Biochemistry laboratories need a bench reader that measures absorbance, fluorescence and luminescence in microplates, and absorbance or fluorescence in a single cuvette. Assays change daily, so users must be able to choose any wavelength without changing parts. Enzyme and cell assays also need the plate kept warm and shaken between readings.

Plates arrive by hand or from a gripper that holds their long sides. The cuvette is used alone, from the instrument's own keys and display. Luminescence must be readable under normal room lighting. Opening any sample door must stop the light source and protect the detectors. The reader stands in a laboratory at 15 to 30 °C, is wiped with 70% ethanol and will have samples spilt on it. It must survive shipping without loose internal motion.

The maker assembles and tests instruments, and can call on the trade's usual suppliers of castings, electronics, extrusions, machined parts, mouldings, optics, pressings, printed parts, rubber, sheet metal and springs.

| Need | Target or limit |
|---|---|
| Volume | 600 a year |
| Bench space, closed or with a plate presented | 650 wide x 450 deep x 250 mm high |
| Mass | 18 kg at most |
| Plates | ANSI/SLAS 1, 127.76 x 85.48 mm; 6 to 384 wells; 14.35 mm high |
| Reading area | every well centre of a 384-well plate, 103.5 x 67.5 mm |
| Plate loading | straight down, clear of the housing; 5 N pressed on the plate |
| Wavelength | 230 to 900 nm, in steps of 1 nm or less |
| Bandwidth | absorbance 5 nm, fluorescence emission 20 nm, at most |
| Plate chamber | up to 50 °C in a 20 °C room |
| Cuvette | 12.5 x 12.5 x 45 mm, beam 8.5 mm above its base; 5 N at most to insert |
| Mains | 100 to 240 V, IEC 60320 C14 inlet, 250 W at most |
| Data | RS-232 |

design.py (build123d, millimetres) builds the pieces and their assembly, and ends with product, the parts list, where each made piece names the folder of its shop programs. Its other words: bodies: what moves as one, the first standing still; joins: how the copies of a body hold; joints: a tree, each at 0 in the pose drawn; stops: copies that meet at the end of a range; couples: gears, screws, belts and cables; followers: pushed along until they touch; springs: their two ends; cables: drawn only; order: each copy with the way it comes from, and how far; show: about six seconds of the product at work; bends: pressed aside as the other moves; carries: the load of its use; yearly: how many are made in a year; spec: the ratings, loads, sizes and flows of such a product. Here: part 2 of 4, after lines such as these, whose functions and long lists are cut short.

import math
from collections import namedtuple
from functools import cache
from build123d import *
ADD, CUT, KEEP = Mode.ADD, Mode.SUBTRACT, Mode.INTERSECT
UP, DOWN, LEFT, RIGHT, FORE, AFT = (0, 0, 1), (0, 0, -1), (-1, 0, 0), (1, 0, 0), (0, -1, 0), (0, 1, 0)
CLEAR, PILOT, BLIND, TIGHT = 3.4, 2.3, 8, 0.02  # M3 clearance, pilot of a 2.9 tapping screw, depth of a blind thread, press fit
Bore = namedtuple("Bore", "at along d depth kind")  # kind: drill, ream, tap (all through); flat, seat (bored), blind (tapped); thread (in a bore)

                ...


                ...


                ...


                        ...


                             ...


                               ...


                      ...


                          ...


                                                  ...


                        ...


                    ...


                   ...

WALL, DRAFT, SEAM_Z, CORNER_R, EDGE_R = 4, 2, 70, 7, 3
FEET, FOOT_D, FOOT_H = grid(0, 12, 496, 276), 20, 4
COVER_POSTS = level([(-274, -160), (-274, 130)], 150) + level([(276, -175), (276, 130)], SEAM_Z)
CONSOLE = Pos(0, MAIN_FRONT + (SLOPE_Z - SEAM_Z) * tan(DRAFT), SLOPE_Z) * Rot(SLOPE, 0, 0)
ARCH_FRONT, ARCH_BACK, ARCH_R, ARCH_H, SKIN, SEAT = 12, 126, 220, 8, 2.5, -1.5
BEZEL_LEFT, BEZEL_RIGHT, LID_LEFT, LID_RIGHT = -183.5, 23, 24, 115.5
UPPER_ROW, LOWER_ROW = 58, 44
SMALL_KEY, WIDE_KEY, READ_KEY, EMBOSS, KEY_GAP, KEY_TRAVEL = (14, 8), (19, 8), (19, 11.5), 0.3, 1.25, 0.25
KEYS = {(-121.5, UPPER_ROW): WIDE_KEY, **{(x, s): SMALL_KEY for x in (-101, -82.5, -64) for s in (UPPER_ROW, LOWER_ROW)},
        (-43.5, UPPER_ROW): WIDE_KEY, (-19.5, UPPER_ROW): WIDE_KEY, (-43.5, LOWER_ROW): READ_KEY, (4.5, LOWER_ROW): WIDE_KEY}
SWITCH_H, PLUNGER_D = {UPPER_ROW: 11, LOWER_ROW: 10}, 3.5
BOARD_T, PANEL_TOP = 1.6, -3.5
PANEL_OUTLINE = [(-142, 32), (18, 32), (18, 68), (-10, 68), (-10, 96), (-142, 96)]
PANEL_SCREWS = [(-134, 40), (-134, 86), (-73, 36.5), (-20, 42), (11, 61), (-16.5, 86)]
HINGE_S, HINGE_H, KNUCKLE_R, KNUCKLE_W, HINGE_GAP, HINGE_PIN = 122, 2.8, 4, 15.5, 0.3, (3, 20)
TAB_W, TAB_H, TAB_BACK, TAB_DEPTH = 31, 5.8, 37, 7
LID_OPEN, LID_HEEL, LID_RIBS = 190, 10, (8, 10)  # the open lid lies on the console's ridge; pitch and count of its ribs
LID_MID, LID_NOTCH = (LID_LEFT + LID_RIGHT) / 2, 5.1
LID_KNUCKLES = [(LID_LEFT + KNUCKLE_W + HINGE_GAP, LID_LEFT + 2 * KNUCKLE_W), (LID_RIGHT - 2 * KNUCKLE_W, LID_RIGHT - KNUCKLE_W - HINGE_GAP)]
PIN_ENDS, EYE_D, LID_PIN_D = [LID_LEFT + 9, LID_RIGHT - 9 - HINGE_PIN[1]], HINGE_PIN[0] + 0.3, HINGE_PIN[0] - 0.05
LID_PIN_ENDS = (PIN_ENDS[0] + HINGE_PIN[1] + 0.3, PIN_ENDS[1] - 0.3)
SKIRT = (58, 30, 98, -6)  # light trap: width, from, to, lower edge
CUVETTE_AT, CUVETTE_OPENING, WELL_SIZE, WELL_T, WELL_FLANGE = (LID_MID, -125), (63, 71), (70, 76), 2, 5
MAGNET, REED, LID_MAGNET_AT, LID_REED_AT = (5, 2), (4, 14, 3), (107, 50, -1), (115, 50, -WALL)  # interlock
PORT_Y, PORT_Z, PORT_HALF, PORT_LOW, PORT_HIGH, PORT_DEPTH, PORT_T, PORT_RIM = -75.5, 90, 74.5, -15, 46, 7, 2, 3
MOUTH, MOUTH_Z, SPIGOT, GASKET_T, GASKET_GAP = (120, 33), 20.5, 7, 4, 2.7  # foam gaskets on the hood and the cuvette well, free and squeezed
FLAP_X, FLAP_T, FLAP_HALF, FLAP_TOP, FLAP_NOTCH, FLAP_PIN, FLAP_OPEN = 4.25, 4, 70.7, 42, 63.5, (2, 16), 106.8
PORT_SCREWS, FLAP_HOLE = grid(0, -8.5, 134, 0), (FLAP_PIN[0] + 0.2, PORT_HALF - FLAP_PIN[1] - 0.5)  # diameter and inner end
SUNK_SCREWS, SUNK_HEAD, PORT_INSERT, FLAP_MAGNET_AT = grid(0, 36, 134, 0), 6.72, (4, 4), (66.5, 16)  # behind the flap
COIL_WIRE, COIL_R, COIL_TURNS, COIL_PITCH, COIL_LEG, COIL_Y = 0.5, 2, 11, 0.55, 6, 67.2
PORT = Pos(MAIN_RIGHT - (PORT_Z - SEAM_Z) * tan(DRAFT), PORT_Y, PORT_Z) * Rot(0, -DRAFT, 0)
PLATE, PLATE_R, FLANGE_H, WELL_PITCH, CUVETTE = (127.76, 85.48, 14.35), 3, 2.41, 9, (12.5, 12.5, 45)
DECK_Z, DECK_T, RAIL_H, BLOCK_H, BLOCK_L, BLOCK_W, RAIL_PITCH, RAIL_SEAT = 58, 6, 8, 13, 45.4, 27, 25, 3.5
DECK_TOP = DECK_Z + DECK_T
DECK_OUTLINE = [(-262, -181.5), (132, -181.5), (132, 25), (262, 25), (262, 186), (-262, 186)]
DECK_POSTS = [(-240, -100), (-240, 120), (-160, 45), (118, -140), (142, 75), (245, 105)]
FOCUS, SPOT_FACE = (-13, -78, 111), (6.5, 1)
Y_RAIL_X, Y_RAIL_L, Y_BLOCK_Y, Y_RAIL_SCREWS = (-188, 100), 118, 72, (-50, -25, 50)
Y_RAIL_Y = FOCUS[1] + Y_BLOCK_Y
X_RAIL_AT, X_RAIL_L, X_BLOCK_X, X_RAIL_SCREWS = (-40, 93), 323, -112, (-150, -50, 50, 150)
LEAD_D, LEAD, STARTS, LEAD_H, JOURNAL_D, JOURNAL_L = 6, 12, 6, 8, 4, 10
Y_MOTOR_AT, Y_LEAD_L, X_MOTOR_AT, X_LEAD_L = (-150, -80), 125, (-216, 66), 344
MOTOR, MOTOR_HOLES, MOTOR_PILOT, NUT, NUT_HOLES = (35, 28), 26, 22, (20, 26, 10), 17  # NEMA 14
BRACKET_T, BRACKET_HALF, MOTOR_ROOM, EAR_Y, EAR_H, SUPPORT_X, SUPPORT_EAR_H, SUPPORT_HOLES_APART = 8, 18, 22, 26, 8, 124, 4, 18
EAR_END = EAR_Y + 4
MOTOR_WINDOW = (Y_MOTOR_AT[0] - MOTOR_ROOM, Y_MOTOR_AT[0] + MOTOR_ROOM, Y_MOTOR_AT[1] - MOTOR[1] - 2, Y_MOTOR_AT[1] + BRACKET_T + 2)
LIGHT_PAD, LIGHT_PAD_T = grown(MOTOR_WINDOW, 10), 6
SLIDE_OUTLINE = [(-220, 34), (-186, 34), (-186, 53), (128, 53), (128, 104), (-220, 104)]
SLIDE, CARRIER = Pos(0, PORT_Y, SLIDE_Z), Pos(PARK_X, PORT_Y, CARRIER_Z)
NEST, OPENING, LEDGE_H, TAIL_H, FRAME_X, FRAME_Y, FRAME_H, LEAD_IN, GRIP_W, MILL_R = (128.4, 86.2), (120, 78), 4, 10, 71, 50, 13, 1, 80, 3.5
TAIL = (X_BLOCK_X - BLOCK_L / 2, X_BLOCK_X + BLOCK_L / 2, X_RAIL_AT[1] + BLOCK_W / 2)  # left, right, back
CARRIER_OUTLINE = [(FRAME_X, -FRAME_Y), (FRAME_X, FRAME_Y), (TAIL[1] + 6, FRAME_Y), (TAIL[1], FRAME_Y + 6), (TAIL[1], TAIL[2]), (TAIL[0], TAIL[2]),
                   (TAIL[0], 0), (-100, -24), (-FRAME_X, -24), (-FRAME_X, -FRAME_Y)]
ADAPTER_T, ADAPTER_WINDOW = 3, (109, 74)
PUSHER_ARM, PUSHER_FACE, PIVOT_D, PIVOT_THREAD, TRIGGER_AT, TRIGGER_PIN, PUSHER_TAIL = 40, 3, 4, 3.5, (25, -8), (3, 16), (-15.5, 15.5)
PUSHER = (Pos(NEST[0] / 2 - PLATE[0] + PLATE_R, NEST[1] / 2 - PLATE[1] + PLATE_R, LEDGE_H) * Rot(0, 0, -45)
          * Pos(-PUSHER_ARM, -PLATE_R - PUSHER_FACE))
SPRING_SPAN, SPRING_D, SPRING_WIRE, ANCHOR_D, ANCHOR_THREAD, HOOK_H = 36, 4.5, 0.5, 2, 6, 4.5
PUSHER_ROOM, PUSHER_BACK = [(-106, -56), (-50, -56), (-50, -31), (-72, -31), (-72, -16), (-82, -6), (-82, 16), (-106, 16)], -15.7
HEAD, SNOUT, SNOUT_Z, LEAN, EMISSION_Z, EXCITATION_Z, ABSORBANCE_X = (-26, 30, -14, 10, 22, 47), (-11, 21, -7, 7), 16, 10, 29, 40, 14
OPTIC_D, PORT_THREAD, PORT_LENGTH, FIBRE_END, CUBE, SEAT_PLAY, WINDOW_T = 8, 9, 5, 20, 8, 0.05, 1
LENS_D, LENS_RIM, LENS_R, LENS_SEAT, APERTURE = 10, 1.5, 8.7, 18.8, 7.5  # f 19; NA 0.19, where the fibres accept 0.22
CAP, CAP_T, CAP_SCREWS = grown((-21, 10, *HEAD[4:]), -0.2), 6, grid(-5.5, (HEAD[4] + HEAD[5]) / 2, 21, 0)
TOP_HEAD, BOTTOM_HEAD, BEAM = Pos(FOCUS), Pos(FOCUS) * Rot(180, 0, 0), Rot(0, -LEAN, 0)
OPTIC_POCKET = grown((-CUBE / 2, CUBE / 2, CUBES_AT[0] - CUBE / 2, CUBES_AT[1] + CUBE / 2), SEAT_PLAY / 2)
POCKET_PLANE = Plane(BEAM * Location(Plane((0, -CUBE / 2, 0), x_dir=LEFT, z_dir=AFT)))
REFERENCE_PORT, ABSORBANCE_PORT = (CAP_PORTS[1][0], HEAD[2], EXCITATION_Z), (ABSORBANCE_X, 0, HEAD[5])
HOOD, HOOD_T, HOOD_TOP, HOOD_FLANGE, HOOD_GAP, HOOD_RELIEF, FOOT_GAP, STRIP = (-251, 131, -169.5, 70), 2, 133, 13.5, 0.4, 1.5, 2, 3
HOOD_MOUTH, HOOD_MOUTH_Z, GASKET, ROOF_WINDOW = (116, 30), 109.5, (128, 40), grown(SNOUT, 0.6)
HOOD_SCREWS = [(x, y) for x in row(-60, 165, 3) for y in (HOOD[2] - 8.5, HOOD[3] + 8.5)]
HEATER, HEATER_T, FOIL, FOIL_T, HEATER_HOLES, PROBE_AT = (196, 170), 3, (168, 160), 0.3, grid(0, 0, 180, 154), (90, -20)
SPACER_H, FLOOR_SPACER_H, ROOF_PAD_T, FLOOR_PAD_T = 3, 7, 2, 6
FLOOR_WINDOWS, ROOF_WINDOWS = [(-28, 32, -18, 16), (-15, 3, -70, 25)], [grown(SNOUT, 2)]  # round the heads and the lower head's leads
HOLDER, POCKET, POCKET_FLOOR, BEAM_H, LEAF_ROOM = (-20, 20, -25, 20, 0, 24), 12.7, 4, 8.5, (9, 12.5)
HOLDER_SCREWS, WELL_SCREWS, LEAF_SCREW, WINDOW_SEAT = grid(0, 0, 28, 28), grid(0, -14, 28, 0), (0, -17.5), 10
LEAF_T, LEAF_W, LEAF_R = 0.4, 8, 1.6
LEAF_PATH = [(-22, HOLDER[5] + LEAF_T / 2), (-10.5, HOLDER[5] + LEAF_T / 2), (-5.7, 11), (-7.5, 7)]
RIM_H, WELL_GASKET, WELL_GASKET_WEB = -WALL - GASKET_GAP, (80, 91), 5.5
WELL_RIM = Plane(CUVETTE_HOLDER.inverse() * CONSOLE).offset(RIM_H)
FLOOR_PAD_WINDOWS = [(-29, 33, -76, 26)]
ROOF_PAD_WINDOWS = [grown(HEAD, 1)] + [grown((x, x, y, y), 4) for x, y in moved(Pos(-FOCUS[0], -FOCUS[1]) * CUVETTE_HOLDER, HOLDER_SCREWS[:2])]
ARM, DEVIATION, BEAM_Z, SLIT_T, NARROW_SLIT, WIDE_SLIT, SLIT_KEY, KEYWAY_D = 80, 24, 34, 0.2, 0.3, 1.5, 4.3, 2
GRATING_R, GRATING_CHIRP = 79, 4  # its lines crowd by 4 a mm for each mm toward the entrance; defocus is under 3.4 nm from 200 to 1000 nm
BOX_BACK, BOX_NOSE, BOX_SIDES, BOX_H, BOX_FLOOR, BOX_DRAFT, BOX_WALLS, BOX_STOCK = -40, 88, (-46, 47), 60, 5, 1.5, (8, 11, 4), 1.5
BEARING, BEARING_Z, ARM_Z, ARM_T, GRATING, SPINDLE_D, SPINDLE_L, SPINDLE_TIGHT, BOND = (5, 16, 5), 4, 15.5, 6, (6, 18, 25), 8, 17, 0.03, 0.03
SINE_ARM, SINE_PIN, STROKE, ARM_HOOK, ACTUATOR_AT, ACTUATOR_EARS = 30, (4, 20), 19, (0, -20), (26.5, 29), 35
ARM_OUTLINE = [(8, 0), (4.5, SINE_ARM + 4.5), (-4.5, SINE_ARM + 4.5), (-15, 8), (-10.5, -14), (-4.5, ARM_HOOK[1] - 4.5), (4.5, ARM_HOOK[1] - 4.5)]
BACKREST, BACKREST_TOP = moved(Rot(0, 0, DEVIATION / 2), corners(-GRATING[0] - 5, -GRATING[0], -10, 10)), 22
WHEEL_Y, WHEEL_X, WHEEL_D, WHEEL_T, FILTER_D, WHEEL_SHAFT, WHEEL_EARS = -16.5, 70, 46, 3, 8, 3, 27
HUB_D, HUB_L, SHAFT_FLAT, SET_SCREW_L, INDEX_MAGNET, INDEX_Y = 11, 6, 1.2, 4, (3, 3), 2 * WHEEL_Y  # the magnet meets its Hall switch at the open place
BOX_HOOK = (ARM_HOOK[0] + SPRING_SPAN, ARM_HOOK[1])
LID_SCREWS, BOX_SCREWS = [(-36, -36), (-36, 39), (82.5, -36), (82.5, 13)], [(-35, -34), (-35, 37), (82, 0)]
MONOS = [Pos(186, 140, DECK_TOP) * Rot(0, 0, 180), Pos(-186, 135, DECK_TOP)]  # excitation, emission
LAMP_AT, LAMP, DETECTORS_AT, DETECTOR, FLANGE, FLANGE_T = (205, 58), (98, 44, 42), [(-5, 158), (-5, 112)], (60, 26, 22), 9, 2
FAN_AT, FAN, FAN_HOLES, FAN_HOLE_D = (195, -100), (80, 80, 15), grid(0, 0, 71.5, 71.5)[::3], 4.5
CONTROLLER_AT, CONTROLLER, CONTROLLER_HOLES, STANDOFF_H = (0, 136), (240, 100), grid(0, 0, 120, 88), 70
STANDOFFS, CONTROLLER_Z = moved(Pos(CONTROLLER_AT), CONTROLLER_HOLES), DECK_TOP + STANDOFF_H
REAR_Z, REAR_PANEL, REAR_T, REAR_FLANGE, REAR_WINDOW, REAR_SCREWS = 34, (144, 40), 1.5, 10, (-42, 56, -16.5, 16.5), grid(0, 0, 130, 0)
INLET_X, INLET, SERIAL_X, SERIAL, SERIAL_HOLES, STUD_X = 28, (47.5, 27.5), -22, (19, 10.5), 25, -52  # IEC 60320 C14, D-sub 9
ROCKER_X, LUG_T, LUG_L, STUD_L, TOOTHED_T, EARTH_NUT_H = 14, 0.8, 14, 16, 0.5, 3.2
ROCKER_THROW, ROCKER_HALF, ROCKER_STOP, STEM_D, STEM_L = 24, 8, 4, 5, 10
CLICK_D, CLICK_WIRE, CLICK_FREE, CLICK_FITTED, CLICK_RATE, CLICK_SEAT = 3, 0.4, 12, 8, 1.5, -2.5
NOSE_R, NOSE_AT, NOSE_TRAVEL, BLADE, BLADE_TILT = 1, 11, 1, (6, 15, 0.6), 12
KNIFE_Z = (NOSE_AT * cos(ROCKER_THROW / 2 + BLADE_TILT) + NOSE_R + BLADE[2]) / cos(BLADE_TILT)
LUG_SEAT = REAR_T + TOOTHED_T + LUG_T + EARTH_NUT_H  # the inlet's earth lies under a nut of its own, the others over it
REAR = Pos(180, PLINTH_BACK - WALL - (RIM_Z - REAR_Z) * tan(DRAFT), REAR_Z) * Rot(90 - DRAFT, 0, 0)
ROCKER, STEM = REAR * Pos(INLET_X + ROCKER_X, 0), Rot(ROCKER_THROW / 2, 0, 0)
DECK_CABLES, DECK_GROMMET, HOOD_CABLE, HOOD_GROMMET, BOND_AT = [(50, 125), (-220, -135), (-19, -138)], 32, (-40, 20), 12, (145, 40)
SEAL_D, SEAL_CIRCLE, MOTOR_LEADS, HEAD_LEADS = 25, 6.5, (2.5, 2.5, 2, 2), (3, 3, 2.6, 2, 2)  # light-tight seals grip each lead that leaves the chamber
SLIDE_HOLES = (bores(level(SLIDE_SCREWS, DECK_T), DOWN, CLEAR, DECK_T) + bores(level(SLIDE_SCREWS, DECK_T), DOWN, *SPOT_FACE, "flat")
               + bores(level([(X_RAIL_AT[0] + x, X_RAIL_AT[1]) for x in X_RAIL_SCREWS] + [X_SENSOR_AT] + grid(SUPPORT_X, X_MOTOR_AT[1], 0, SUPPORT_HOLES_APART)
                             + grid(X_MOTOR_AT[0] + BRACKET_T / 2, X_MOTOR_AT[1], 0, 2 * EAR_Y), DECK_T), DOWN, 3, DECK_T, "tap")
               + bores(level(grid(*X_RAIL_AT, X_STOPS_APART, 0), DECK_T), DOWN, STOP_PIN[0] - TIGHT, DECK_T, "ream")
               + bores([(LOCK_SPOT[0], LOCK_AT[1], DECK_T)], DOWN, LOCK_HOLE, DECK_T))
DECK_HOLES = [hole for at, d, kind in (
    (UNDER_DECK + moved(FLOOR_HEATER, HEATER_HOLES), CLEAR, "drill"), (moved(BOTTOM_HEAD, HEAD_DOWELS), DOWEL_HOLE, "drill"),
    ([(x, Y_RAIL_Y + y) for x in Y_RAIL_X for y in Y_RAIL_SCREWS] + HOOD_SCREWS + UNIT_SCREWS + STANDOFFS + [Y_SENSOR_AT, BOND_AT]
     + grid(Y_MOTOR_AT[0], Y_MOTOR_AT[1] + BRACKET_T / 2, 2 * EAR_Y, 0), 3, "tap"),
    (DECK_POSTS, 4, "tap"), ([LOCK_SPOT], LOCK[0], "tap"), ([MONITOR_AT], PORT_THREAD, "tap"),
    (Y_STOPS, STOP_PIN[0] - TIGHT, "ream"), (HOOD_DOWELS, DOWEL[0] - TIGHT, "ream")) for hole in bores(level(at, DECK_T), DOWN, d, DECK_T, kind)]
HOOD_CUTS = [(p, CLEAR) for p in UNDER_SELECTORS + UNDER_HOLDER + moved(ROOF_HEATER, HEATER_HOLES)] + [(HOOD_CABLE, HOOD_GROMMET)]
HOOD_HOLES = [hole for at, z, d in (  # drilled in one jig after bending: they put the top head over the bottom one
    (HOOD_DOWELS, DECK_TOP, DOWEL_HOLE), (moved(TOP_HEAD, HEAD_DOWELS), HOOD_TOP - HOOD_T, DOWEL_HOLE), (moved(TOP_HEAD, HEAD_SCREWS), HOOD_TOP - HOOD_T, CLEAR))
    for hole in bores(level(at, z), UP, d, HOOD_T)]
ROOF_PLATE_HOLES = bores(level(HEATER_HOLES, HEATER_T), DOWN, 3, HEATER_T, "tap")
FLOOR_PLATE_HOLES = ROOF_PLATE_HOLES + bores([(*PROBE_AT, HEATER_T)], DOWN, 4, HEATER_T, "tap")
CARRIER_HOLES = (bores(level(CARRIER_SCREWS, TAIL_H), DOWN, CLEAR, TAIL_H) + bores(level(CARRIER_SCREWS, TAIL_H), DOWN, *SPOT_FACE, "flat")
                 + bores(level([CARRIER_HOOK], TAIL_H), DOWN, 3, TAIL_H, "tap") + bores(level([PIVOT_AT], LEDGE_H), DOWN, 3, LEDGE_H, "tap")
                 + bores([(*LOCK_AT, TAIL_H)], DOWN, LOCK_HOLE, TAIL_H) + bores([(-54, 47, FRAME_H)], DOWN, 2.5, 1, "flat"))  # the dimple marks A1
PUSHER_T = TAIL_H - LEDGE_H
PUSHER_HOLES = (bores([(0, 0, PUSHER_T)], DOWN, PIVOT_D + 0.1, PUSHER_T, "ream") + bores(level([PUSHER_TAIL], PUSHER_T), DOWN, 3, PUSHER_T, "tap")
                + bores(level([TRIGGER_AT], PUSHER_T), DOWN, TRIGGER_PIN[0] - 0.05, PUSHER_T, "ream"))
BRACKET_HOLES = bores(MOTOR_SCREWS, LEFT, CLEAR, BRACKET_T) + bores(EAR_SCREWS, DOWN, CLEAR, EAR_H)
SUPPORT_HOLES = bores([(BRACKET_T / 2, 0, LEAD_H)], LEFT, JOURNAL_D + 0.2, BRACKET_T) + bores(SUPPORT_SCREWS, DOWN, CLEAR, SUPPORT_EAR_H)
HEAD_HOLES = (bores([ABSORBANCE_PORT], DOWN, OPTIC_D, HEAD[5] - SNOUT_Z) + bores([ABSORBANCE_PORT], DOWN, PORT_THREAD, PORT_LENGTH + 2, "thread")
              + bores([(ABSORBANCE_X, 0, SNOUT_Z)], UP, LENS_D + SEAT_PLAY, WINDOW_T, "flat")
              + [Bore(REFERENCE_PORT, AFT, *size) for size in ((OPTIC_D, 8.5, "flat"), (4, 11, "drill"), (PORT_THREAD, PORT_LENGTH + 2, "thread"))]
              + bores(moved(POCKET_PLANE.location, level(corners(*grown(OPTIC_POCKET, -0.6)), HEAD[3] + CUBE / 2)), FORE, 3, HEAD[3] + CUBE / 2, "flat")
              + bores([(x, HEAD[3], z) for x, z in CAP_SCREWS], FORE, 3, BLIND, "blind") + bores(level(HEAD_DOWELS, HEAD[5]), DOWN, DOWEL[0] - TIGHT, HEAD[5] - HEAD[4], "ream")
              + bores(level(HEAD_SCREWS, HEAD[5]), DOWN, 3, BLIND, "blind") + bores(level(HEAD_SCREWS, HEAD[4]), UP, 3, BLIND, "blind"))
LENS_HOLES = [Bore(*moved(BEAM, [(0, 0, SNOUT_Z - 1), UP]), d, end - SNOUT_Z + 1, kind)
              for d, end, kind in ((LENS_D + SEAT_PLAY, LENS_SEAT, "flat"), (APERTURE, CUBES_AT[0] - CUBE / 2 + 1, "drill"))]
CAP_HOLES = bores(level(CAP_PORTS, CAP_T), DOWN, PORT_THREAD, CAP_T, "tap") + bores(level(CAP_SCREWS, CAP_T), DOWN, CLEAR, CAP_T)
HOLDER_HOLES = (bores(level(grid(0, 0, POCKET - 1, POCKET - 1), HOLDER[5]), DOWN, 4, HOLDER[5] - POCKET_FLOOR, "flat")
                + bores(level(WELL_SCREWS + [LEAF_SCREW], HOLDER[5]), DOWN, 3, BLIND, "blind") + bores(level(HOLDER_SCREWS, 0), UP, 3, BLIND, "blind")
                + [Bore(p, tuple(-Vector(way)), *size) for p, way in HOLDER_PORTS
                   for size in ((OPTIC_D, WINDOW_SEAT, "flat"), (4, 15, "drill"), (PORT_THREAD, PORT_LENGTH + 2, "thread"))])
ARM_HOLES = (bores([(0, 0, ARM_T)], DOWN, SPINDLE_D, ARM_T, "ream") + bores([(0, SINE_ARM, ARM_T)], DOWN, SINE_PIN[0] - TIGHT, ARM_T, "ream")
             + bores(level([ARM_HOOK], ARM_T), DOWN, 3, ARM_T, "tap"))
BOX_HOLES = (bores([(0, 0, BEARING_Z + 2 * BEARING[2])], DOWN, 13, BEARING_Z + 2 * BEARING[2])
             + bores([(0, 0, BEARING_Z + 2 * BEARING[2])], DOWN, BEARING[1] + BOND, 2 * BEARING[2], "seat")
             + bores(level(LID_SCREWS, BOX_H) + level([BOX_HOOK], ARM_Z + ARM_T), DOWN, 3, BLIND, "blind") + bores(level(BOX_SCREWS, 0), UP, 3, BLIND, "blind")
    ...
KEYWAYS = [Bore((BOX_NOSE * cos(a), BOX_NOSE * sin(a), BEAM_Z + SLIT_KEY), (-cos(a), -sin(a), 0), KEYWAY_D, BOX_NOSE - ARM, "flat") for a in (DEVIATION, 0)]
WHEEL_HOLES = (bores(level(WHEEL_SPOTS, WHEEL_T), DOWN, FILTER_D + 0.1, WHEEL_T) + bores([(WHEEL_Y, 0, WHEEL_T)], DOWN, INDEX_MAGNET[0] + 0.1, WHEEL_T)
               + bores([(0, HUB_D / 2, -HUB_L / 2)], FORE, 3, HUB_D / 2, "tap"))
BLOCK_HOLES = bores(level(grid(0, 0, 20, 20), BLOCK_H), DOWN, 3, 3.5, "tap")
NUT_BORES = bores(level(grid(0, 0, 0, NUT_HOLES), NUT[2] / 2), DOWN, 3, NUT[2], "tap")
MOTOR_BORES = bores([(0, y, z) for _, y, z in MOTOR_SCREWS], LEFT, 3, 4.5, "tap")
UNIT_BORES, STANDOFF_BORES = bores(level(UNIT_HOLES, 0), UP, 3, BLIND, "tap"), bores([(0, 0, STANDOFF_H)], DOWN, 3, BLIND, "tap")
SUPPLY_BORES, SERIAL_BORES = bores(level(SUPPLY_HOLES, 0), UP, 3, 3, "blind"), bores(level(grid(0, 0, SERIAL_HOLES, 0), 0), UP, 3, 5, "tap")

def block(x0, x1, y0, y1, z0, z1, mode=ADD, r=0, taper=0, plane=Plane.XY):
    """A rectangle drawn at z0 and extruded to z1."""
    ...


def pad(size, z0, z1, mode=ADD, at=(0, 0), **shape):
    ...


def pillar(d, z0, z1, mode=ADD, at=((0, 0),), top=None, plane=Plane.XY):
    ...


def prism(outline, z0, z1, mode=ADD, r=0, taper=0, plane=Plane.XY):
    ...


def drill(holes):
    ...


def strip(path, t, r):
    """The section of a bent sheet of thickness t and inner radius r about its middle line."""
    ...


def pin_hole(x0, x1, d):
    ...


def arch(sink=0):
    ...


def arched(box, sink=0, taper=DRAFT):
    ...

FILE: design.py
@cache
def lid_outside():
    with BuildPart() as lid:
        add(arched((LID_LEFT, LID_RIGHT, ARCH_FRONT, HINGE_S)))
        block(LID_LEFT - 1, LID_KNUCKLES[0][0], HINGE_S - LID_NOTCH, ARCH_BACK, SEAT, ARCH_H, CUT)
        block(LID_KNUCKLES[1][1], LID_RIGHT + 1, HINGE_S - LID_NOTCH, ARCH_BACK, SEAT, ARCH_H, CUT)
        block(LID_MID - TAB_W / 2, LID_MID + TAB_W / 2, ARCH_FRONT, TAB_BACK, SEAT, TAB_H, taper=DRAFT)
        for x0, x1 in LID_KNUCKLES:
            add(pin_hole(x0, x1, 2 * KNUCKLE_R))
    return lid.part


def make_lid():
    width, s0, s1, low = SKIRT
    skirt = (LID_MID - width / 2, LID_MID + width / 2, s0, s1)
    with BuildPart() as trap:
        block(*skirt, low, ARCH_H, r=4, taper=-0.6)
        block(*grown(skirt, -1.4), low, ARCH_H, CUT, r=2.6, taper=0.6)
        for x in row(LID_MID, *LID_RIBS):
            block(x - 0.7, x + 0.7, s1 - (1 if abs(x - LID_MID) < width / 2 - 4 else 12), HINGE_S - LID_HEEL + 1, SEAT, ARCH_H, taper=-0.6)
        x, s, h = LID_MAGNET_AT
        pillar(MAGNET[0] + 2.8, h, ARCH_H, at=[(x, s)], top=MAGNET[0] + 3.1)
        pillar(MAGNET[0] + 0.1, h, h + MAGNET[1], CUT, [(x, s)])
        pillar(MAGNET[0] - 0.6, h, ARCH_H, CUT, [(x, s)], top=MAGNET[0] - 0.9)
        add(arch(SKIN / 2), mode=KEEP)
    with BuildPart() as lid:
        add(lid_outside())
        add(arched((LID_LEFT + SKIN, LID_RIGHT - SKIN, ARCH_FRONT + TAB_DEPTH, HINGE_S - LID_HEEL), SKIN), mode=CUT)
        block(LID_MID - TAB_W / 2 + SKIN, LID_MID + TAB_W / 2 - SKIN, ARCH_FRONT - 1, s0 - 3, SEAT, TAB_H - 2, CUT, taper=DRAFT)
        block(LID_MID - TAB_W / 2 + 1, LID_MID + TAB_W / 2 - 1, ARCH_FRONT + TAB_DEPTH - 0.5, ARCH_FRONT + TAB_DEPTH + 1, SEAT, TAB_H - 1, taper=-1)
        add(trap.part)
        for x0, x1 in ((LID_LEFT - 1, LID_KNUCKLES[0][0]), (LID_KNUCKLES[1][1], LID_RIGHT + 1)):
            prism([(HINGE_S - LID_NOTCH - 2, SEAT), (HINGE_S, SEAT), (HINGE_S, 2), (HINGE_S - LID_NOTCH, 2)], x0, x1, CUT, plane=Plane.YZ)
        add(pin_hole(LID_KNUCKLES[0][0], LID_PIN_ENDS[0], LID_PIN_D), mode=CUT)
        add(pin_hole(LID_PIN_ENDS[1], LID_KNUCKLES[1][1], LID_PIN_D), mode=CUT)
    return lid.part


def well_body(inset):
    with BuildPart() as body:
        pad([v - 2 * inset for v in WELL_SIZE], HOLDER[5] + inset, 80, r=5 - inset, taper=-1)
        split(bisect_by=WELL_RIM, keep=Keep.BOTTOM)
    return body.part


def well_outside():
    with BuildPart() as well:
        pad([v + 2 * WELL_FLANGE for v in WELL_SIZE], HOLDER[5], 80, r=5 + WELL_FLANGE / 2, taper=-1)
        split(bisect_by=WELL_RIM.offset(-WELL_T))
        split(bisect_by=WELL_RIM, keep=Keep.BOTTOM)
        add(well_body(0))
    return well.part


def make_well():  # a closed cup with the holder, on which it is bedded in silicone; its flange seals under the cover
    with BuildPart() as well:
        add(well_outside())
        add(well_body(WELL_T), mode=CUT)
        block(-8.5, 8.5, LEAF_PATH[0][0] - 0.5, 8.5, HOLDER[5], HOLDER[5] + WELL_T, CUT, r=2, taper=-30)
        pillar(CLEAR, HOLDER[5], HOLDER[5] + WELL_T, CUT, WELL_SCREWS)
    return well.part


def foam(outline, t, windows=()):
    """A pad that is cut from sheet."""
    with BuildPart() as sheet:
        block(*outline, 0, t, r=4)
        for window in windows:
            block(*window, 0, t, CUT, r=2)
    return sheet.part


def make_well_gasket(): return foam(centred(WELL_GASKET), GASKET_T, [grown(centred(WELL_GASKET), -WELL_GASKET_WEB)])


# Drawer port
def flap_pin_hole(y0, y1, d):
    with BuildPart() as hole:
        pillar(d, -max(y0, y1), -min(y0, y1), at=[(FLAP_X, 0)], plane=Plane.XZ)
    return hole.part


def port_outside():
    outline = (-PORT_HALF, PORT_HALF, PORT_LOW, PORT_HIGH)
    with BuildPart() as frame:
        block(*outline, 0, PORT_DEPTH, r=3, taper=1, plane=Plane.YZ)
        block(*grown(outline, -PORT_RIM), PORT_T, PORT_DEPTH, CUT, r=0.6, taper=-1, plane=Plane.YZ)
        block(PORT_RIM - PORT_HALF - 1, PORT_HALF - PORT_RIM + 1, -4.5, -2.5, PORT_T, PORT_T + FLAP_T, taper=1, plane=Plane.YZ)
        pillar(CLEAR, PORT_T - (SUNK_HEAD - CLEAR) / 2, PORT_T, CUT, SUNK_SCREWS, top=SUNK_HEAD, plane=Plane.YZ)
    return frame.part


def make_port_frame():
    with BuildPart() as frame:
        add(port_outside())
        pad([v + 2 * PORT_T for v in MOUTH], 0, -SPIGOT, at=(0, MOUTH_Z), r=2.5, taper=0.6, plane=Plane.YZ)
        pad(MOUTH, PORT_T, -SPIGOT, CUT, at=(0, MOUTH_Z), r=1, taper=-0.6, plane=Plane.YZ)
        split(bisect_by=Plane(PORT.inverse() * facing((HOOD[1] + GASKET_GAP, 0, 0), RIGHT)))
        pillar(CLEAR, 0, PORT_T, CUT, PORT_SCREWS + SUNK_SCREWS, plane=Plane.YZ)
        add(flap_pin_hole(-PORT_HALF, PORT_HALF, FLAP_PIN[0] - 0.05), mode=CUT)
    return frame.part


def flap_outside():
    with BuildPart() as flap:
        block(-FLAP_HALF, FLAP_HALF, 2.8, FLAP_TOP, PORT_T, PORT_T + FLAP_T, r=1, taper=1, plane=Plane.YZ)
        block(-FLAP_NOTCH, FLAP_NOTCH, 0, 4, PORT_T + 0.25, PORT_T + FLAP_T, plane=Plane.YZ)
        pillar(FLAP_T, -FLAP_NOTCH, FLAP_NOTCH, at=[(FLAP_X, 0)], plane=Plane.XZ)
    return flap.part


def make_flap():
    with BuildPart() as flap:
        add(flap_outside())
        add([flap_pin_hole(k * FLAP_HOLE[1], k * PORT_HALF, FLAP_HOLE[0]) for k in (-1, 1)], mode=CUT)
        pillar(MAGNET[0] + 0.1, PORT_T, PORT_T + MAGNET[1] + 0.1, CUT, [FLAP_MAGNET_AT], plane=Plane.YZ)
    return flap.part


def make_flap_spring():  # its turns are drawn as a sleeve
    half = COIL_TURNS * COIL_PITCH / 2
    with BuildPart() as spring:
        pillar(2 * COIL_R + COIL_WIRE, -half - COIL_WIRE / 2 - 0.05, half + COIL_WIRE / 2 + 0.05, plane=Plane.XZ)
        pillar(2 * COIL_R - COIL_WIRE, -half - 1, half + 1, CUT, plane=Plane.XZ)
        pillar(COIL_WIRE - 0.02, 0, COIL_LEG, at=[(COIL_R, -half)])
        pillar(COIL_WIRE - 0.02, -COIL_LEG, 0, at=[(COIL_R, half)])
    return spring.part


# Deck and stage
def make_deck():
    with BuildPart() as deck:
        prism(DECK_OUTLINE, 0, DECK_T, r=6)
        block(*MOTOR_WINDOW, 0, DECK_T, CUT, r=3)
        pillar(DECK_GROMMET, 0, DECK_T, CUT, DECK_CABLES[:1])
        pillar(SEAL_D, 0, DECK_T, CUT, DECK_CABLES[1:])
        pillar(12, 0, DECK_T, CUT, moved(BOTTOM_HEAD, [ABSORBANCE_PORT[:2]]))
        drill(DECK_HOLES)
    return deck.part


def make_cross_slide():
    with BuildPart() as slide:
        prism(SLIDE_OUTLINE, 0, DECK_T, r=3)
        block(X_MOTOR_AT[0] - MOTOR[1], X_MOTOR_AT[0] + BRACKET_T + 2.5, X_MOTOR_AT[1] - MOTOR_ROOM, X_MOTOR_AT[1] + MOTOR_ROOM, 0, DECK_T, CUT, r=3)
        drill(SLIDE_HOLES)
    return slide.part


def eared(half, low, high, ear_half, ear_low, ear_high, x0, r):
    """A plate with an ear at each side, BRACKET_T thick along x."""
    with BuildSketch(Plane.YZ.offset(x0)) as face:
        Polygon(*corners(-half, half, low, high), align=None)
        Polygon(*corners(-ear_half, ear_half, ear_low, ear_high), align=None)
        fillet([v for v in face.vertices() if abs(abs(v.X) - half) < 0.01], r)
    extrude(face.sketch, BRACKET_T)


def make_motor_bracket():
    with BuildPart() as bracket:
        eared(BRACKET_HALF, -BRACKET_HALF, BRACKET_HALF, EAR_END, -LEAD_H, EAR_H - LEAD_H, 0, 3.2)
        pillar(MOTOR_PILOT + 0.2, 0, BRACKET_T, CUT, plane=Plane.YZ)
        drill(BRACKET_HOLES)
    return bracket.part


def make_screw_support():
    with BuildPart() as support:
        eared(3.8, 0, LEAD_H + 4, SUPPORT_HOLES_APART / 2 + 4, 0, SUPPORT_EAR_H, -BRACKET_T / 2, 2.2)
        drill(SUPPORT_HOLES)
    return support.part


def nest_plan():
    """The plate's nest with its relieved corners, and the room of the pusher."""
    with BuildSketch() as plan:
        Polygon(*PUSHER_ROOM, align=None)
        fillet(plan.vertices(), MILL_R)
        Rectangle(*NEST)
        with GridLocations(NEST[0] - 4.4, NEST[1] - 4.4, 2, 2):
            Circle(MILL_R)
    return plan.sketch


def make_carrier():
    with BuildPart() as carrier:
        prism(CARRIER_OUTLINE, 0, FRAME_H, r=MILL_R)
        block(TAIL[0] - 1, -FRAME_X, -FRAME_Y, TAIL[2] + 1, TAIL_H, FRAME_H, CUT)
        pad((GRIP_W, 2 * FRAME_Y + 2), TAIL_H, FRAME_H, CUT)
        extrude(nest_plan().moved(Pos(0, 0, LEDGE_H)), FRAME_H, dir=UP, mode=CUT)
        pad(NEST, FRAME_H - LEAD_IN, FRAME_H, CUT, r=1, taper=-45)
        pad(OPENING, 0, LEDGE_H, CUT, r=6)
        drill(CARRIER_HOLES)
    return carrier.part


def make_pusher():
    with BuildPart() as pusher:
        prism([(45, PUSHER_FACE), (3.5, PUSHER_FACE), (-15.5, 22), (-22, 15.5), (-1.5, -5.5), (20, -13.5), (28, -13.5), (45, -2)], 0, PUSHER_T, r=2.2)
        drill(PUSHER_HOLES)
    return pusher.part


def make_adapter():  # each corner clears the pusher, so it fits either way round
    with BuildPart() as adapter:
        with BuildSketch() as plan:
            Rectangle(*PLATE[:2])
            chamfer(plan.vertices(), 4)
            fillet(plan.vertices(), PLATE_R)
            RectangleRounded(*ADAPTER_WINDOW, 4, mode=CUT)
        extrude(amount=ADAPTER_T)
    return adapter.part


def make_tension_spring():  # drawn as a sleeve between its anchors; a hook goes round each of them
    with BuildPart() as spring:
        pillar(SPRING_D, 0, SPRING_SPAN - ANCHOR_D)
        pillar(SPRING_D - 2 * SPRING_WIRE, 0, SPRING_SPAN - ANCHOR_D, CUT)
    return spring.part


# Incubator
def make_hood():  # sponge strips close its corners and the feet of its end walls
    x0, x1, y0, y1 = grown(HOOD, -HOOD_T / 2)
    top, foot, bend, corner = HOOD_TOP - HOOD_T / 2, DECK_TOP + HOOD_T / 2, 2 * HOOD_T, HOOD_TOP - 2 * HOOD_T - HOOD_RELIEF
    hat = [(HOOD[2] - HOOD_FLANGE, foot), (y0, foot), (y0, top), (y1, top), (y1, foot), (HOOD[3] + HOOD_FLANGE, foot)]
    ends = [(x0, DECK_TOP + FOOT_GAP), (x0, top), (x1, top), (x1, DECK_TOP + FOOT_GAP)]
    with BuildPart() as hood:
        extrude(Plane.YZ.offset(HOOD[0]) * strip(hat, HOOD_T, HOOD_T), HOOD[1] - HOOD[0], dir=RIGHT)
        for x in (HOOD[0], HOOD[1] - bend):
            block(x, x + bend, HOOD[2], HOOD[3], corner, HOOD_TOP, CUT)
        extrude(Plane.XZ.offset(-HOOD[2] - bend) * strip(ends, HOOD_T, HOOD_T), HOOD[3] - HOOD[2] - 2 * bend, dir=AFT)
        for x in (x0, x1):
            block(x - HOOD_T / 2, x + HOOD_T / 2, HOOD[2] + HOOD_T + HOOD_GAP, HOOD[3] - HOOD_T - HOOD_GAP, DECK_TOP + FOOT_GAP, corner)
        pad(HOOD_MOUTH, HOOD[1] - HOOD_T, HOOD[1], CUT, at=(PORT_Y, HOOD_MOUTH_Z), r=2, plane=Plane.YZ)
        block(*ROOF_WINDOW, HOOD_TOP - HOOD_T, HOOD_TOP, CUT, r=2, plane=Plane((*FOCUS[:2], 0)))
        drill([Bore((*p, HOOD_TOP), DOWN, d, HOOD_T, "drill") for p, d in HOOD_CUTS] + bores(level(HOOD_SCREWS, DECK_TOP), UP, CLEAR + 0.6, HOOD_T) + HOOD_HOLES)
    return hood.part


def make_port_gasket(): return foam(centred(GASKET), GASKET_T, [centred(HOOD_MOUTH)])
def make_light_frame(): return foam(LIGHT_PAD, LIGHT_PAD_T, [MOTOR_WINDOW])  # with the pad it makes a cup under the Y motor
def make_light_pad(): return foam(LIGHT_PAD, LIGHT_PAD_T)
def make_floor_insulation(): return foam(centred((FOIL[0], HEATER[1])), FLOOR_PAD_T, FLOOR_PAD_WINDOWS)
def make_roof_insulation(): return foam(centred(FOIL), ROOF_PAD_T, ROOF_PAD_WINDOWS)


def heater_plate(windows, holes):
    with BuildPart() as plate:
        pad(HEATER, 0, HEATER_T, r=5)
        for window in windows:
            block(*window, 0, HEATER_T, CUT, r=3)
        drill(holes)
    return plate.part


def make_heater_plate(): return heater_plate(FLOOR_WINDOWS, FLOOR_PLATE_HOLES)
def make_roof_plate(): return heater_plate(ROOF_WINDOWS, ROOF_PLATE_HOLES)

# Optics
def make_read_head():
    with BuildPart() as head:
        block(*HEAD, r=2)
        block(*SNOUT, SNOUT_Z, HEAD[4], r=2)
        block(*OPTIC_POCKET, 0, HEAD[3] + CUBE / 2, CUT, plane=POCKET_PLANE)
        drill(HEAD_HOLES + LENS_HOLES)
    return head.part


def make_head_cap():
    with BuildPart() as cap:
        block(*CAP, 0, CAP_T, r=2)
        drill(CAP_HOLES)
    return cap.part


def pocket_plan():
    with BuildSketch() as plan:
        RectangleRounded(POCKET, POCKET, 2.2)
        RectangleRounded(*LEAF_ROOM, 2.2, align=(Align.CENTER, Align.MAX))
    return plan.sketch


def make_cuvette_holder():
    with BuildPart() as holder:
        block(*HOLDER, r=2)
        extrude(pocket_plan().moved(Pos(0, 0, POCKET_FLOOR)), HOLDER[5], dir=UP, mode=CUT)
        pad((POCKET, POCKET), HOLDER[5] - LEAD_IN, HOLDER[5], CUT, r=0.5, taper=-45)
        drill(HOLDER_HOLES)
    return holder.part


def make_cuvette_leaf():
    with BuildPart() as leaf:
        extrude(Plane.YZ * strip(LEAF_PATH, LEAF_T, LEAF_R), LEAF_W / 2, both=True)
        drill(bores([(*LEAF_SCREW, HOLDER[5])], UP, CLEAR, LEAF_T))
    return leaf.part


def box_outline(ends, sides):
    """The monochromator's plan, grown by ends (back, nose) and sides."""
    back, nose, y0, y1 = BOX_BACK - ends[0], BOX_NOSE + ends[1], BOX_SIDES[0] - sides, BOX_SIDES[1] + sides
    return [(back, y0), (nose, y0), (nose, nose * tan(DEVIATION / 2)), ((nose - y1 * sin(DEVIATION)) / cos(DEVIATION), y1), (back, y1)]


def box_casting(hollow=True):
    with BuildPart() as casting:
        prism(box_outline((BOX_STOCK + 2, BOX_STOCK + 2), 0), BOX_H + BOX_STOCK, -BOX_STOCK, r=6, taper=BOX_DRAFT)
        if hollow:
            prism(box_outline((-BOX_WALLS[0], -BOX_WALLS[1]), -BOX_WALLS[2]), BOX_H + BOX_STOCK, BOX_FLOOR, CUT, r=6, taper=BOX_DRAFT)
            pillar(25, BOX_FLOOR, BEARING_Z + 2 * BEARING[2], top=24)
            pillar(10, BOX_FLOOR, ARM_Z + ARM_T, at=[BOX_HOOK], top=8.5)
            fillet([e for e in casting.edges() if abs(e.center().Z - BOX_FLOOR) < 0.01], 3)
    return casting.part


def make_monochromator_box():
    with BuildPart() as box:
        add(box_casting())
        prism(box_outline((0, 0), 2), 0, BOX_H, KEEP)
        drill(BOX_HOLES + KEYWAYS)
    return box.part


def make_monochromator_lid():
    with BuildPart() as lid:
        prism(box_outline((0, 0), 0), 0, HOOD_T, r=3)
        pillar(CLEAR, 0, HOOD_T, CUT, LID_SCREWS)
    return lid.part


def make_spindle():
    with BuildPart() as spindle:
        pillar(BEARING[0] - BOND, 0, 2 * BEARING[2])
        pillar(SPINDLE_D + SPINDLE_TIGHT, 2 * BEARING[2], SPINDLE_L)
        chamfer([spindle.edges().sort_by(Axis.Z)[k] for k in (0, -1)], 0.4)
    return spindle.part


def make_grating_arm():
    with BuildPart() as arm:
        prism(ARM_OUTLINE, 0, ARM_T, r=3)
        prism(BACKREST, ARM_T, BACKREST_TOP, r=1)
        drill(ARM_HOLES)
    return arm.part


def make_filter_wheel():
    with BuildPart() as wheel:
        pillar(WHEEL_D, 0, WHEEL_T)
        pillar(HUB_D, -HUB_L, 0)
        pillar(WHEEL_SHAFT + BOND, -HUB_L, WHEEL_T, CUT)
        drill(WHEEL_HOLES)
    return wheel.part


def make_slit(width):  # its tab lies in the port's keyway, and keeps it along the grating's lines
    with BuildPart() as slit:
        pillar(OPTIC_D - SEAT_PLAY, 0, SLIT_T)
        pillar(KEYWAY_D - 2 * SEAT_PLAY, 0, SLIT_T, at=[(-SLIT_KEY, 0)])
        with BuildSketch():
            SlotOverall(3.5, width)
        extrude(amount=SLIT_T, mode=CUT)
    return slit.part


def make_narrow_slit(): return make_slit(NARROW_SLIT)
def make_wide_slit(): return make_slit(WIDE_SLIT)


# Electrics
def make_rear_panel():
    y = (REAR_PANEL[1] - REAR_T) / 2
    channel = [(-y, REAR_FLANGE), (-y, REAR_T / 2), (y, REAR_T / 2), (y, REAR_FLANGE)]
    with BuildPart() as panel:
        extrude(Plane.YZ * strip(channel, REAR_T, REAR_T), REAR_PANEL[0] / 2, both=True)
        pad(INLET, 0, REAR_T, CUT, at=(INLET_X, 0), r=0.5)
        pad(SERIAL, 0, REAR_T, CUT, at=(SERIAL_X, 0), r=2)
        pillar(CLEAR, 0, REAR_T, CUT, REAR_SCREWS + grid(SERIAL_X, 0, SERIAL_HOLES, 0))
        pillar(4, 0, REAR_T, CUT, [(STUD_X, 0)])
    return panel.part


def make_controller():
    with BuildPart() as board:
        pad(CONTROLLER, 0, BOARD_T)
        pillar(3.2, 0, BOARD_T, CUT, CONTROLLER_HOLES)
    return board.part


def make_panel_board():
    with BuildPart() as board:
        prism(PANEL_OUTLINE, 0, BOARD_T, r=1.5)
        pillar(3.2, 0, BOARD_T, CUT, PANEL_SCREWS)
    return board.part


# Bought parts
def turned(*steps, bore=0):
    """A round part from (diameter, from, to) steps along z."""
    with BuildPart() as part:
        for d, z0, z1 in steps:
            pillar(d, z0, z1)
        if bore:
            pillar(bore, -200, 200, CUT)
    return part.part


def boxed(size, holes=(), r=2):
    with BuildPart() as part:
        pad(size, 0, size[2], r=r)
        drill(holes)
    return part.part


@cache
def screw(standard):
    kind, size = standard.split()
    d, length = map(float, size.lstrip("M").split("x"))
    head, height, crown = {"ISO4762": (1.5 * d + 1, d, 0.3), "ISO7380": (1.9 * d, 0.55 * d, 0.43 * d), "TAPPING": (5.5, 2.4, 1)}[kind]
    with BuildPart() as part:
        pillar(head, 0, height)
        fillet(part.edges().sort_by(Axis.Z)[-1], crown)
        pillar(d, -length, 0)
        with BuildSketch(Plane.XY.offset(height)):
            RegularPolygon(d / 3, 6, major_radius=False)
        extrude(amount=-height / 2, mode=CUT)
    return part.part


def sunk_screw(length):
    with BuildPart() as part:
        pillar(3, -length, 0)
        pillar(3, (3 - SUNK_HEAD) / 2, 0, top=SUNK_HEAD)
    return part.part


def nut(d, flats, height):
    with BuildPart() as part:
        with BuildSketch():
            RegularPolygon(flats / 2, 6, major_radius=False)
            Circle(d / 2, mode=CUT)
        extrude(amount=height)
    return part.part


def dowel(size): return turned((size[0], 0, size[1]))
def grommet(d, t): return turned((d + 0.6, -1.1, -0.1), (d - 0.2, -0.1, t), (d + 4, t, t + 1.5), bore=d - 2.2)
def collimator(): return turned((PORT_THREAD, -PORT_LENGTH, 0), (10.5, 0, 12), (4, 12, FIBRE_END))
def photodiode(): return turned((PORT_THREAD, -PORT_LENGTH, 0), (10.5, 0, 6))
def ferrule(): return turned((7.5, SLIT_T + 0.2 + ARM - BOX_NOSE, -PORT_LENGTH), (PORT_THREAD, -PORT_LENGTH, 0), (12, 0, 12), (4, 12, FIBRE_END))
def probe(length, reach): return turned((4, -length, 0), (7, 0, 4), (2.5, 4, reach))
def seal_holes(leads): return [(SEAL_CIRCLE * cos(360 * k / len(leads)), SEAL_CIRCLE * sin(360 * k / len(leads))) for k in range(len(leads))]
def anchor(): return turned((3, -ANCHOR_THREAD, 0), (5, 0, 2), (ANCHOR_D, 2, 7), (4, 7, 8))
def lead_screw(length, journal): return turned((5, 2 - MOTOR[1], 2), (LEAD_D, 2, length - journal), *[(JOURNAL_D, length - journal, length)] * bool(journal))


def plunger(height):
    with BuildPart() as part:
        pillar(PLUNGER_D, 2, height)
        fillet(part.edges().sort_by(Axis.Z)[-1], 1.4)
    return part.part


def cable_seal(d, t, leads, holes):
    with BuildPart() as part:
        add(turned((d + 3, -1.5, 0), (d, 0, t), (d + 4, t, t + 1.5)))
        for size, at in zip(leads, holes):
            pillar(size, -1.5, t + 1.5, CUT, [at])
    return part.part


def flanged(size, holes):
    with BuildPart() as part:
        pad(size, 0, size[2], r=2)
        pad((size[0], size[1] + 2 * FLANGE), 0, FLANGE_T, r=2)
        pillar(CLEAR, 0, FLANGE_T, CUT, holes)
    return part.part


def standoff():
    with BuildPart() as part:
        add(nut(1, 6, STANDOFF_H))
        pillar(3, -DECK_T, STANDOFF_H)
        drill(STANDOFF_BORES)
    return part.part


def foot():
    with BuildPart() as part:
        pillar(16.8, -FOOT_H, 0, top=FOOT_D)
    return part.part


def rail(length):
    with BuildPart() as part:
        pad((length, 12), 0, RAIL_H)
        spots = [(x, 0) for x in row(0, RAIL_PITCH, round(length / RAIL_PITCH))]
        pillar(3.5, 0, RAIL_H, CUT, spots)
        pillar(6, RAIL_SEAT, RAIL_H, CUT, spots)
    return part.part


def rail_block():
    with BuildPart() as part:
        pad((BLOCK_L, BLOCK_W), 3, BLOCK_H)
        pad((BLOCK_L, 12.06), 0, RAIL_H + 0.03, CUT)
        drill(BLOCK_HOLES)
    return part.part


def stepper():
    with BuildPart() as part:
        pad((MOTOR[0], MOTOR[0]), -MOTOR[1], 0, r=4, plane=Plane.YZ)
        pillar(MOTOR_PILOT, 0, 2, plane=Plane.YZ)
        pillar(5.06, 2 - MOTOR[1], 2, CUT, plane=Plane.YZ)
        drill(MOTOR_BORES)
    return part.part


def lead_nut():
    with BuildPart() as part:
        pad(NUT, -NUT[2] / 2, NUT[2] / 2)
        drill(NUT_BORES + bores([(NUT[0] / 2, 0, 0)], LEFT, LEAD_D, NUT[0]))
    return part.part


def can_motor(d, length, ears, nose, shaft):
    with BuildPart() as part:
        with BuildSketch():
            SlotCenterToCenter(ears, 7)
        extrude(amount=-1)
        pillar(d, -length, 0)
        pillar(nose[0], 0, nose[1])
        pillar(shaft + 0.06, 2 - length, nose[1], CUT)
        pillar(CLEAR, -1, 0, CUT, grid(0, 0, ears, 0))
    return part.part


def actuator():
    with BuildPart() as part:
        add(can_motor(26, 22, ACTUATOR_EARS, (12.8, 26), 4))
        pillar(14, -30, -22)  # home switch
    return part.part


def filter_shaft():
    end = BOX_NOSE - WHEEL_X + HUB_L
    with BuildPart() as part:
        pillar(WHEEL_SHAFT, -12, end)
        block(SHAFT_FLAT, 2, -2, 2, end - HUB_L, end, CUT)
    return part.part


def home_sensor():
    with BuildPart() as part:
        block(-4, 16, -4, 4, 0, 4)
        block(5, 16, -4, 4, 4, 10)
        pillar(CLEAR, 0, 4, CUT)
    return part.part


def foil_heater(windows):
    with BuildPart() as part:
        pad(FOIL, -FOIL_T, 0)
        for window in windows:
            block(*grown(window, 3), -FOIL_T, 0, CUT)
    return part.part


def pierced_mirror():
    with BuildPart() as part:
        Box(CUBE, CUBE, CUBE)
        split(bisect_by=Plane((0, 0, 0), z_dir=(0, -1, 1)))
        pillar(2.5, -CUBE, CUBE, CUT)
    return part.part


def lens():
    with BuildPart() as part:
        with Locations((0, 0, -math.sqrt(LENS_R ** 2 - (APERTURE / 2 - 0.1) ** 2))):
            Sphere(LENS_R)
        split(bisect_by=Plane.XY)
        pillar(LENS_D, -LENS_RIM, 0)
    return part.part


def grating():
    with BuildPart() as part:
        block(-GRATING[0], 1, -GRATING[1] / 2, GRATING[1] / 2, 0, GRATING[2])
        with Locations((GRATING_R, 0, GRATING[2] / 2)):
            Sphere(GRATING_R, mode=CUT)
    return part.part


def tact_switch():
    with BuildPart() as part:
        pad((6, 6), 0, 3.5)
        pillar(PLUNGER_D + 0.1, 2 - KEY_TRAVEL, 3.5, CUT)
    return part.part


def fan():
    with BuildPart() as part:
        pad(FAN, 0, FAN[2], r=4)
        pillar(FAN[0] - 4, 0, FAN[2], CUT)
        pillar(30, 2, FAN[2])
        with Locations((0, 0, FAN[2] - 1)):
            with PolarLocations(0, 2, angular_range=180):
                Box(FAN[0] - 2, 4, 2)
        pillar(FAN_HOLE_D, 0, FAN[2], CUT, FAN_HOLES)
    return part.part


def mains_inlet():  # the switch's knife edge and fixed contact are drawn in one with its housing
    w, h = INLET[0] - 0.2, INLET[1] - 0.2
    floor = KNIFE_Z + BLADE[1] / 2 * sin(BLADE_TILT)
    with BuildPart() as part:
        pad((w + 3, h + 3), -2.5, 0, r=2)
        pad((w, h), 0, 28, r=1)
        prism([(-w / 2 - 0.6, REAR_T), (w / 2 + 0.6, REAR_T), (w / 2, 6), (-w / 2, 6)], -4, 4, plane=Plane.XZ)
        pad((16.5, 24.5), -2.5, 15, CUT, at=(-12, 0), r=2)
        for at in ((-14, -7), (-14, 7), (-10, 0)):
            pad((4, 2), 2, 15, at=at)
        pad((10.4, 20), -2.5, ROCKER_STOP, CUT, at=(ROCKER_X, 0))
        pad((BLADE[0] + 0.4, BLADE[1] + 0.4), ROCKER_STOP, floor, CUT, at=(ROCKER_X, 0))
        prism([(0, KNIFE_Z), (1, floor), (-1, floor)], ROCKER_X - BLADE[0] / 2, ROCKER_X + BLADE[0] / 2, plane=Plane.YZ)
        pillar(2.1, ROCKER_X - 7, ROCKER_X + 7, CUT, plane=Plane.YZ)
    return part.part


def rocker():
    y = ROCKER_HALF
    heel = (ROCKER_STOP - y * sin(ROCKER_THROW)) / cos(ROCKER_THROW)
    with BuildPart() as part:
        prism([(-y, heel), (-y, -6), (0, -3.5), (y, -3.5), (y, ROCKER_STOP), (0, 2.2)], -5, 5, plane=Plane.YZ)
        pillar(2, -7, 7, plane=Plane.YZ)
        pillar(STEM_D, 0, STEM_L, plane=Plane(STEM))
        pillar(CLICK_D + 0.2, CLICK_SEAT, STEM_L, CUT, plane=Plane(STEM))
    return part.part


def rocker_plunger():
    with BuildPart() as part:
        pillar(CLICK_D, CLICK_SEAT + CLICK_FITTED, STEM_L)
        pillar(2 * NOSE_R, STEM_L, NOSE_AT)
        with Locations((0, 0, NOSE_AT)):
            Sphere(NOSE_R)
    return part.part


def serial_socket():
    with BuildPart() as part:
        pad((31, 12.5), 0, 5, r=1)
        pad((SERIAL[0] - 2, SERIAL[1] - 2), -6, 0, r=2)
        drill(SERIAL_BORES)
    return part.part


def jack_screw():
    with BuildPart() as part:
        add(nut(2.8, 4.75, 4.8))
        pillar(3, -6, 1)
    return part.part


def lug(d):
    with BuildPart() as part:
        pillar(2 * d + 1, 0, LUG_T)
        block(-2, 2, 0, 7, 0, LUG_T)
        block(-2, 2, 7, LUG_L, 0, 3)
        pillar(d + 0.3, 0, LUG_T, CUT)
    return part.part


def microplate():
    with BuildPart() as part:
        pad(PLATE, 0, FLANGE_H, r=PLATE_R)
        pad((123.8, 81.5), FLANGE_H, PLATE[2], r=1.5)
        pad((123, 80.8), 0, 1.6, CUT, r=1.5)
        pillar(6.6, 3.5, PLATE[2], CUT, [(x, y) for x in row(0, WELL_PITCH, 12) for y in row(0, WELL_PITCH, 8)])
    return part.part


def cuvette():
    with BuildPart() as part:
        pad(CUVETTE, 0, CUVETTE[2])
        pad((10, 10), 1.25, CUVETTE[2], CUT)
    return part.part


# Places of the pieces that repeat; a screw's z points out of its hole
def spots(frame, points, way=UP): return [frame * facing(p, way) for p in points]
def in_monos(*places): return [mono * place for mono in MONOS for place in places]
def hooked(frame, hook, z, way): return frame * facing(Vector(*hook, z + HOOK_H) + Vector(way) * ANCHOR_D / 2, way)


HERE = Location()
Y_RAILS, X_RAIL = [Pos(x, Y_RAIL_Y, DECK_TOP) * Rot(0, 0, 90) for x in Y_RAIL_X], SLIDE * Pos(*X_RAIL_AT, DECK_T)
HEADS, CAP_FACE, LEVER = [TOP_HEAD, BOTTOM_HEAD], Plane.XZ.offset(-HEAD[3] - CAP_T).location, CARRIER * PUSHER
ACTUATOR, WHEEL_MOTOR = Pos(BOX_BACK, *ACTUATOR_AT) * Rot(0, 90, 0), Pos(BOX_NOSE, WHEEL_Y, BEAM_Z) * Rot(0, -90, 0)
WHEEL, SUPPORT = Pos(WHEEL_X, WHEEL_Y, BEAM_Z) * Location(Plane.YZ), SLIDE * Pos(SUPPORT_X, X_MOTOR_AT[1], DECK_T)
POST_SEATS = [(x, y, z - WALL) for x, y, z in COVER_POSTS + level(DECK_POSTS, DECK_Z)]
PLACES = {
    **{name: [CONSOLE * Pos(x, s, PANEL_TOP) for x, s in KEYS if s in rows]
       for name, rows in (("Key switch", SWITCH_H), ("Long plunger", [UPPER_ROW]), ("Short plunger", [LOWER_ROW]))},
    "Foot": spots(HERE, level(FEET, FOOT_H)),
    "Insert": spots(HERE, COVER_POSTS, DOWN),
    "Hinge pin": [CONSOLE * facing((x, HINGE_S, HINGE_H), RIGHT) for x in PIN_ENDS],
    "Flap pin": [PORT * facing((FLAP_X, k * (PORT_HALF - FLAP_PIN[1]), 0), (0, k, 0)) for k in (-1, 1)],
    "Flap spring": [PORT * Pos(FLAP_X, k * COIL_Y, 0) for k in (-1, 1)],
    "Port insert": spots(PORT, [(0, *p) for p in PORT_SCREWS + SUNK_SCREWS], RIGHT),
    "Sunk screw": spots(PORT, [(PORT_T, *p) for p in SUNK_SCREWS], RIGHT),
    "Magnet": [CONSOLE * Pos(LID_MAGNET_AT), PORT * facing((PORT_T + 0.1, *FLAP_MAGNET_AT), RIGHT)],
    "Reed sensor": [CONSOLE * Pos(LID_REED_AT) * Rot(180, 0, 0), PORT * Location(Plane((-WALL, *FLAP_MAGNET_AT), x_dir=FORE, z_dir=LEFT))],
    "Washer": spots(HERE, POST_SEATS, DOWN),
    "Earth lug": [REAR * Pos(STUD_X, 0, z) * Rot(0, 0, a) for z, a in ((REAR_T + TOOTHED_T, 0), (LUG_SEAT, 180), (LUG_SEAT + LUG_T, -45))],
    "Standoff": spots(HERE, level(STANDOFFS, DECK_TOP)),
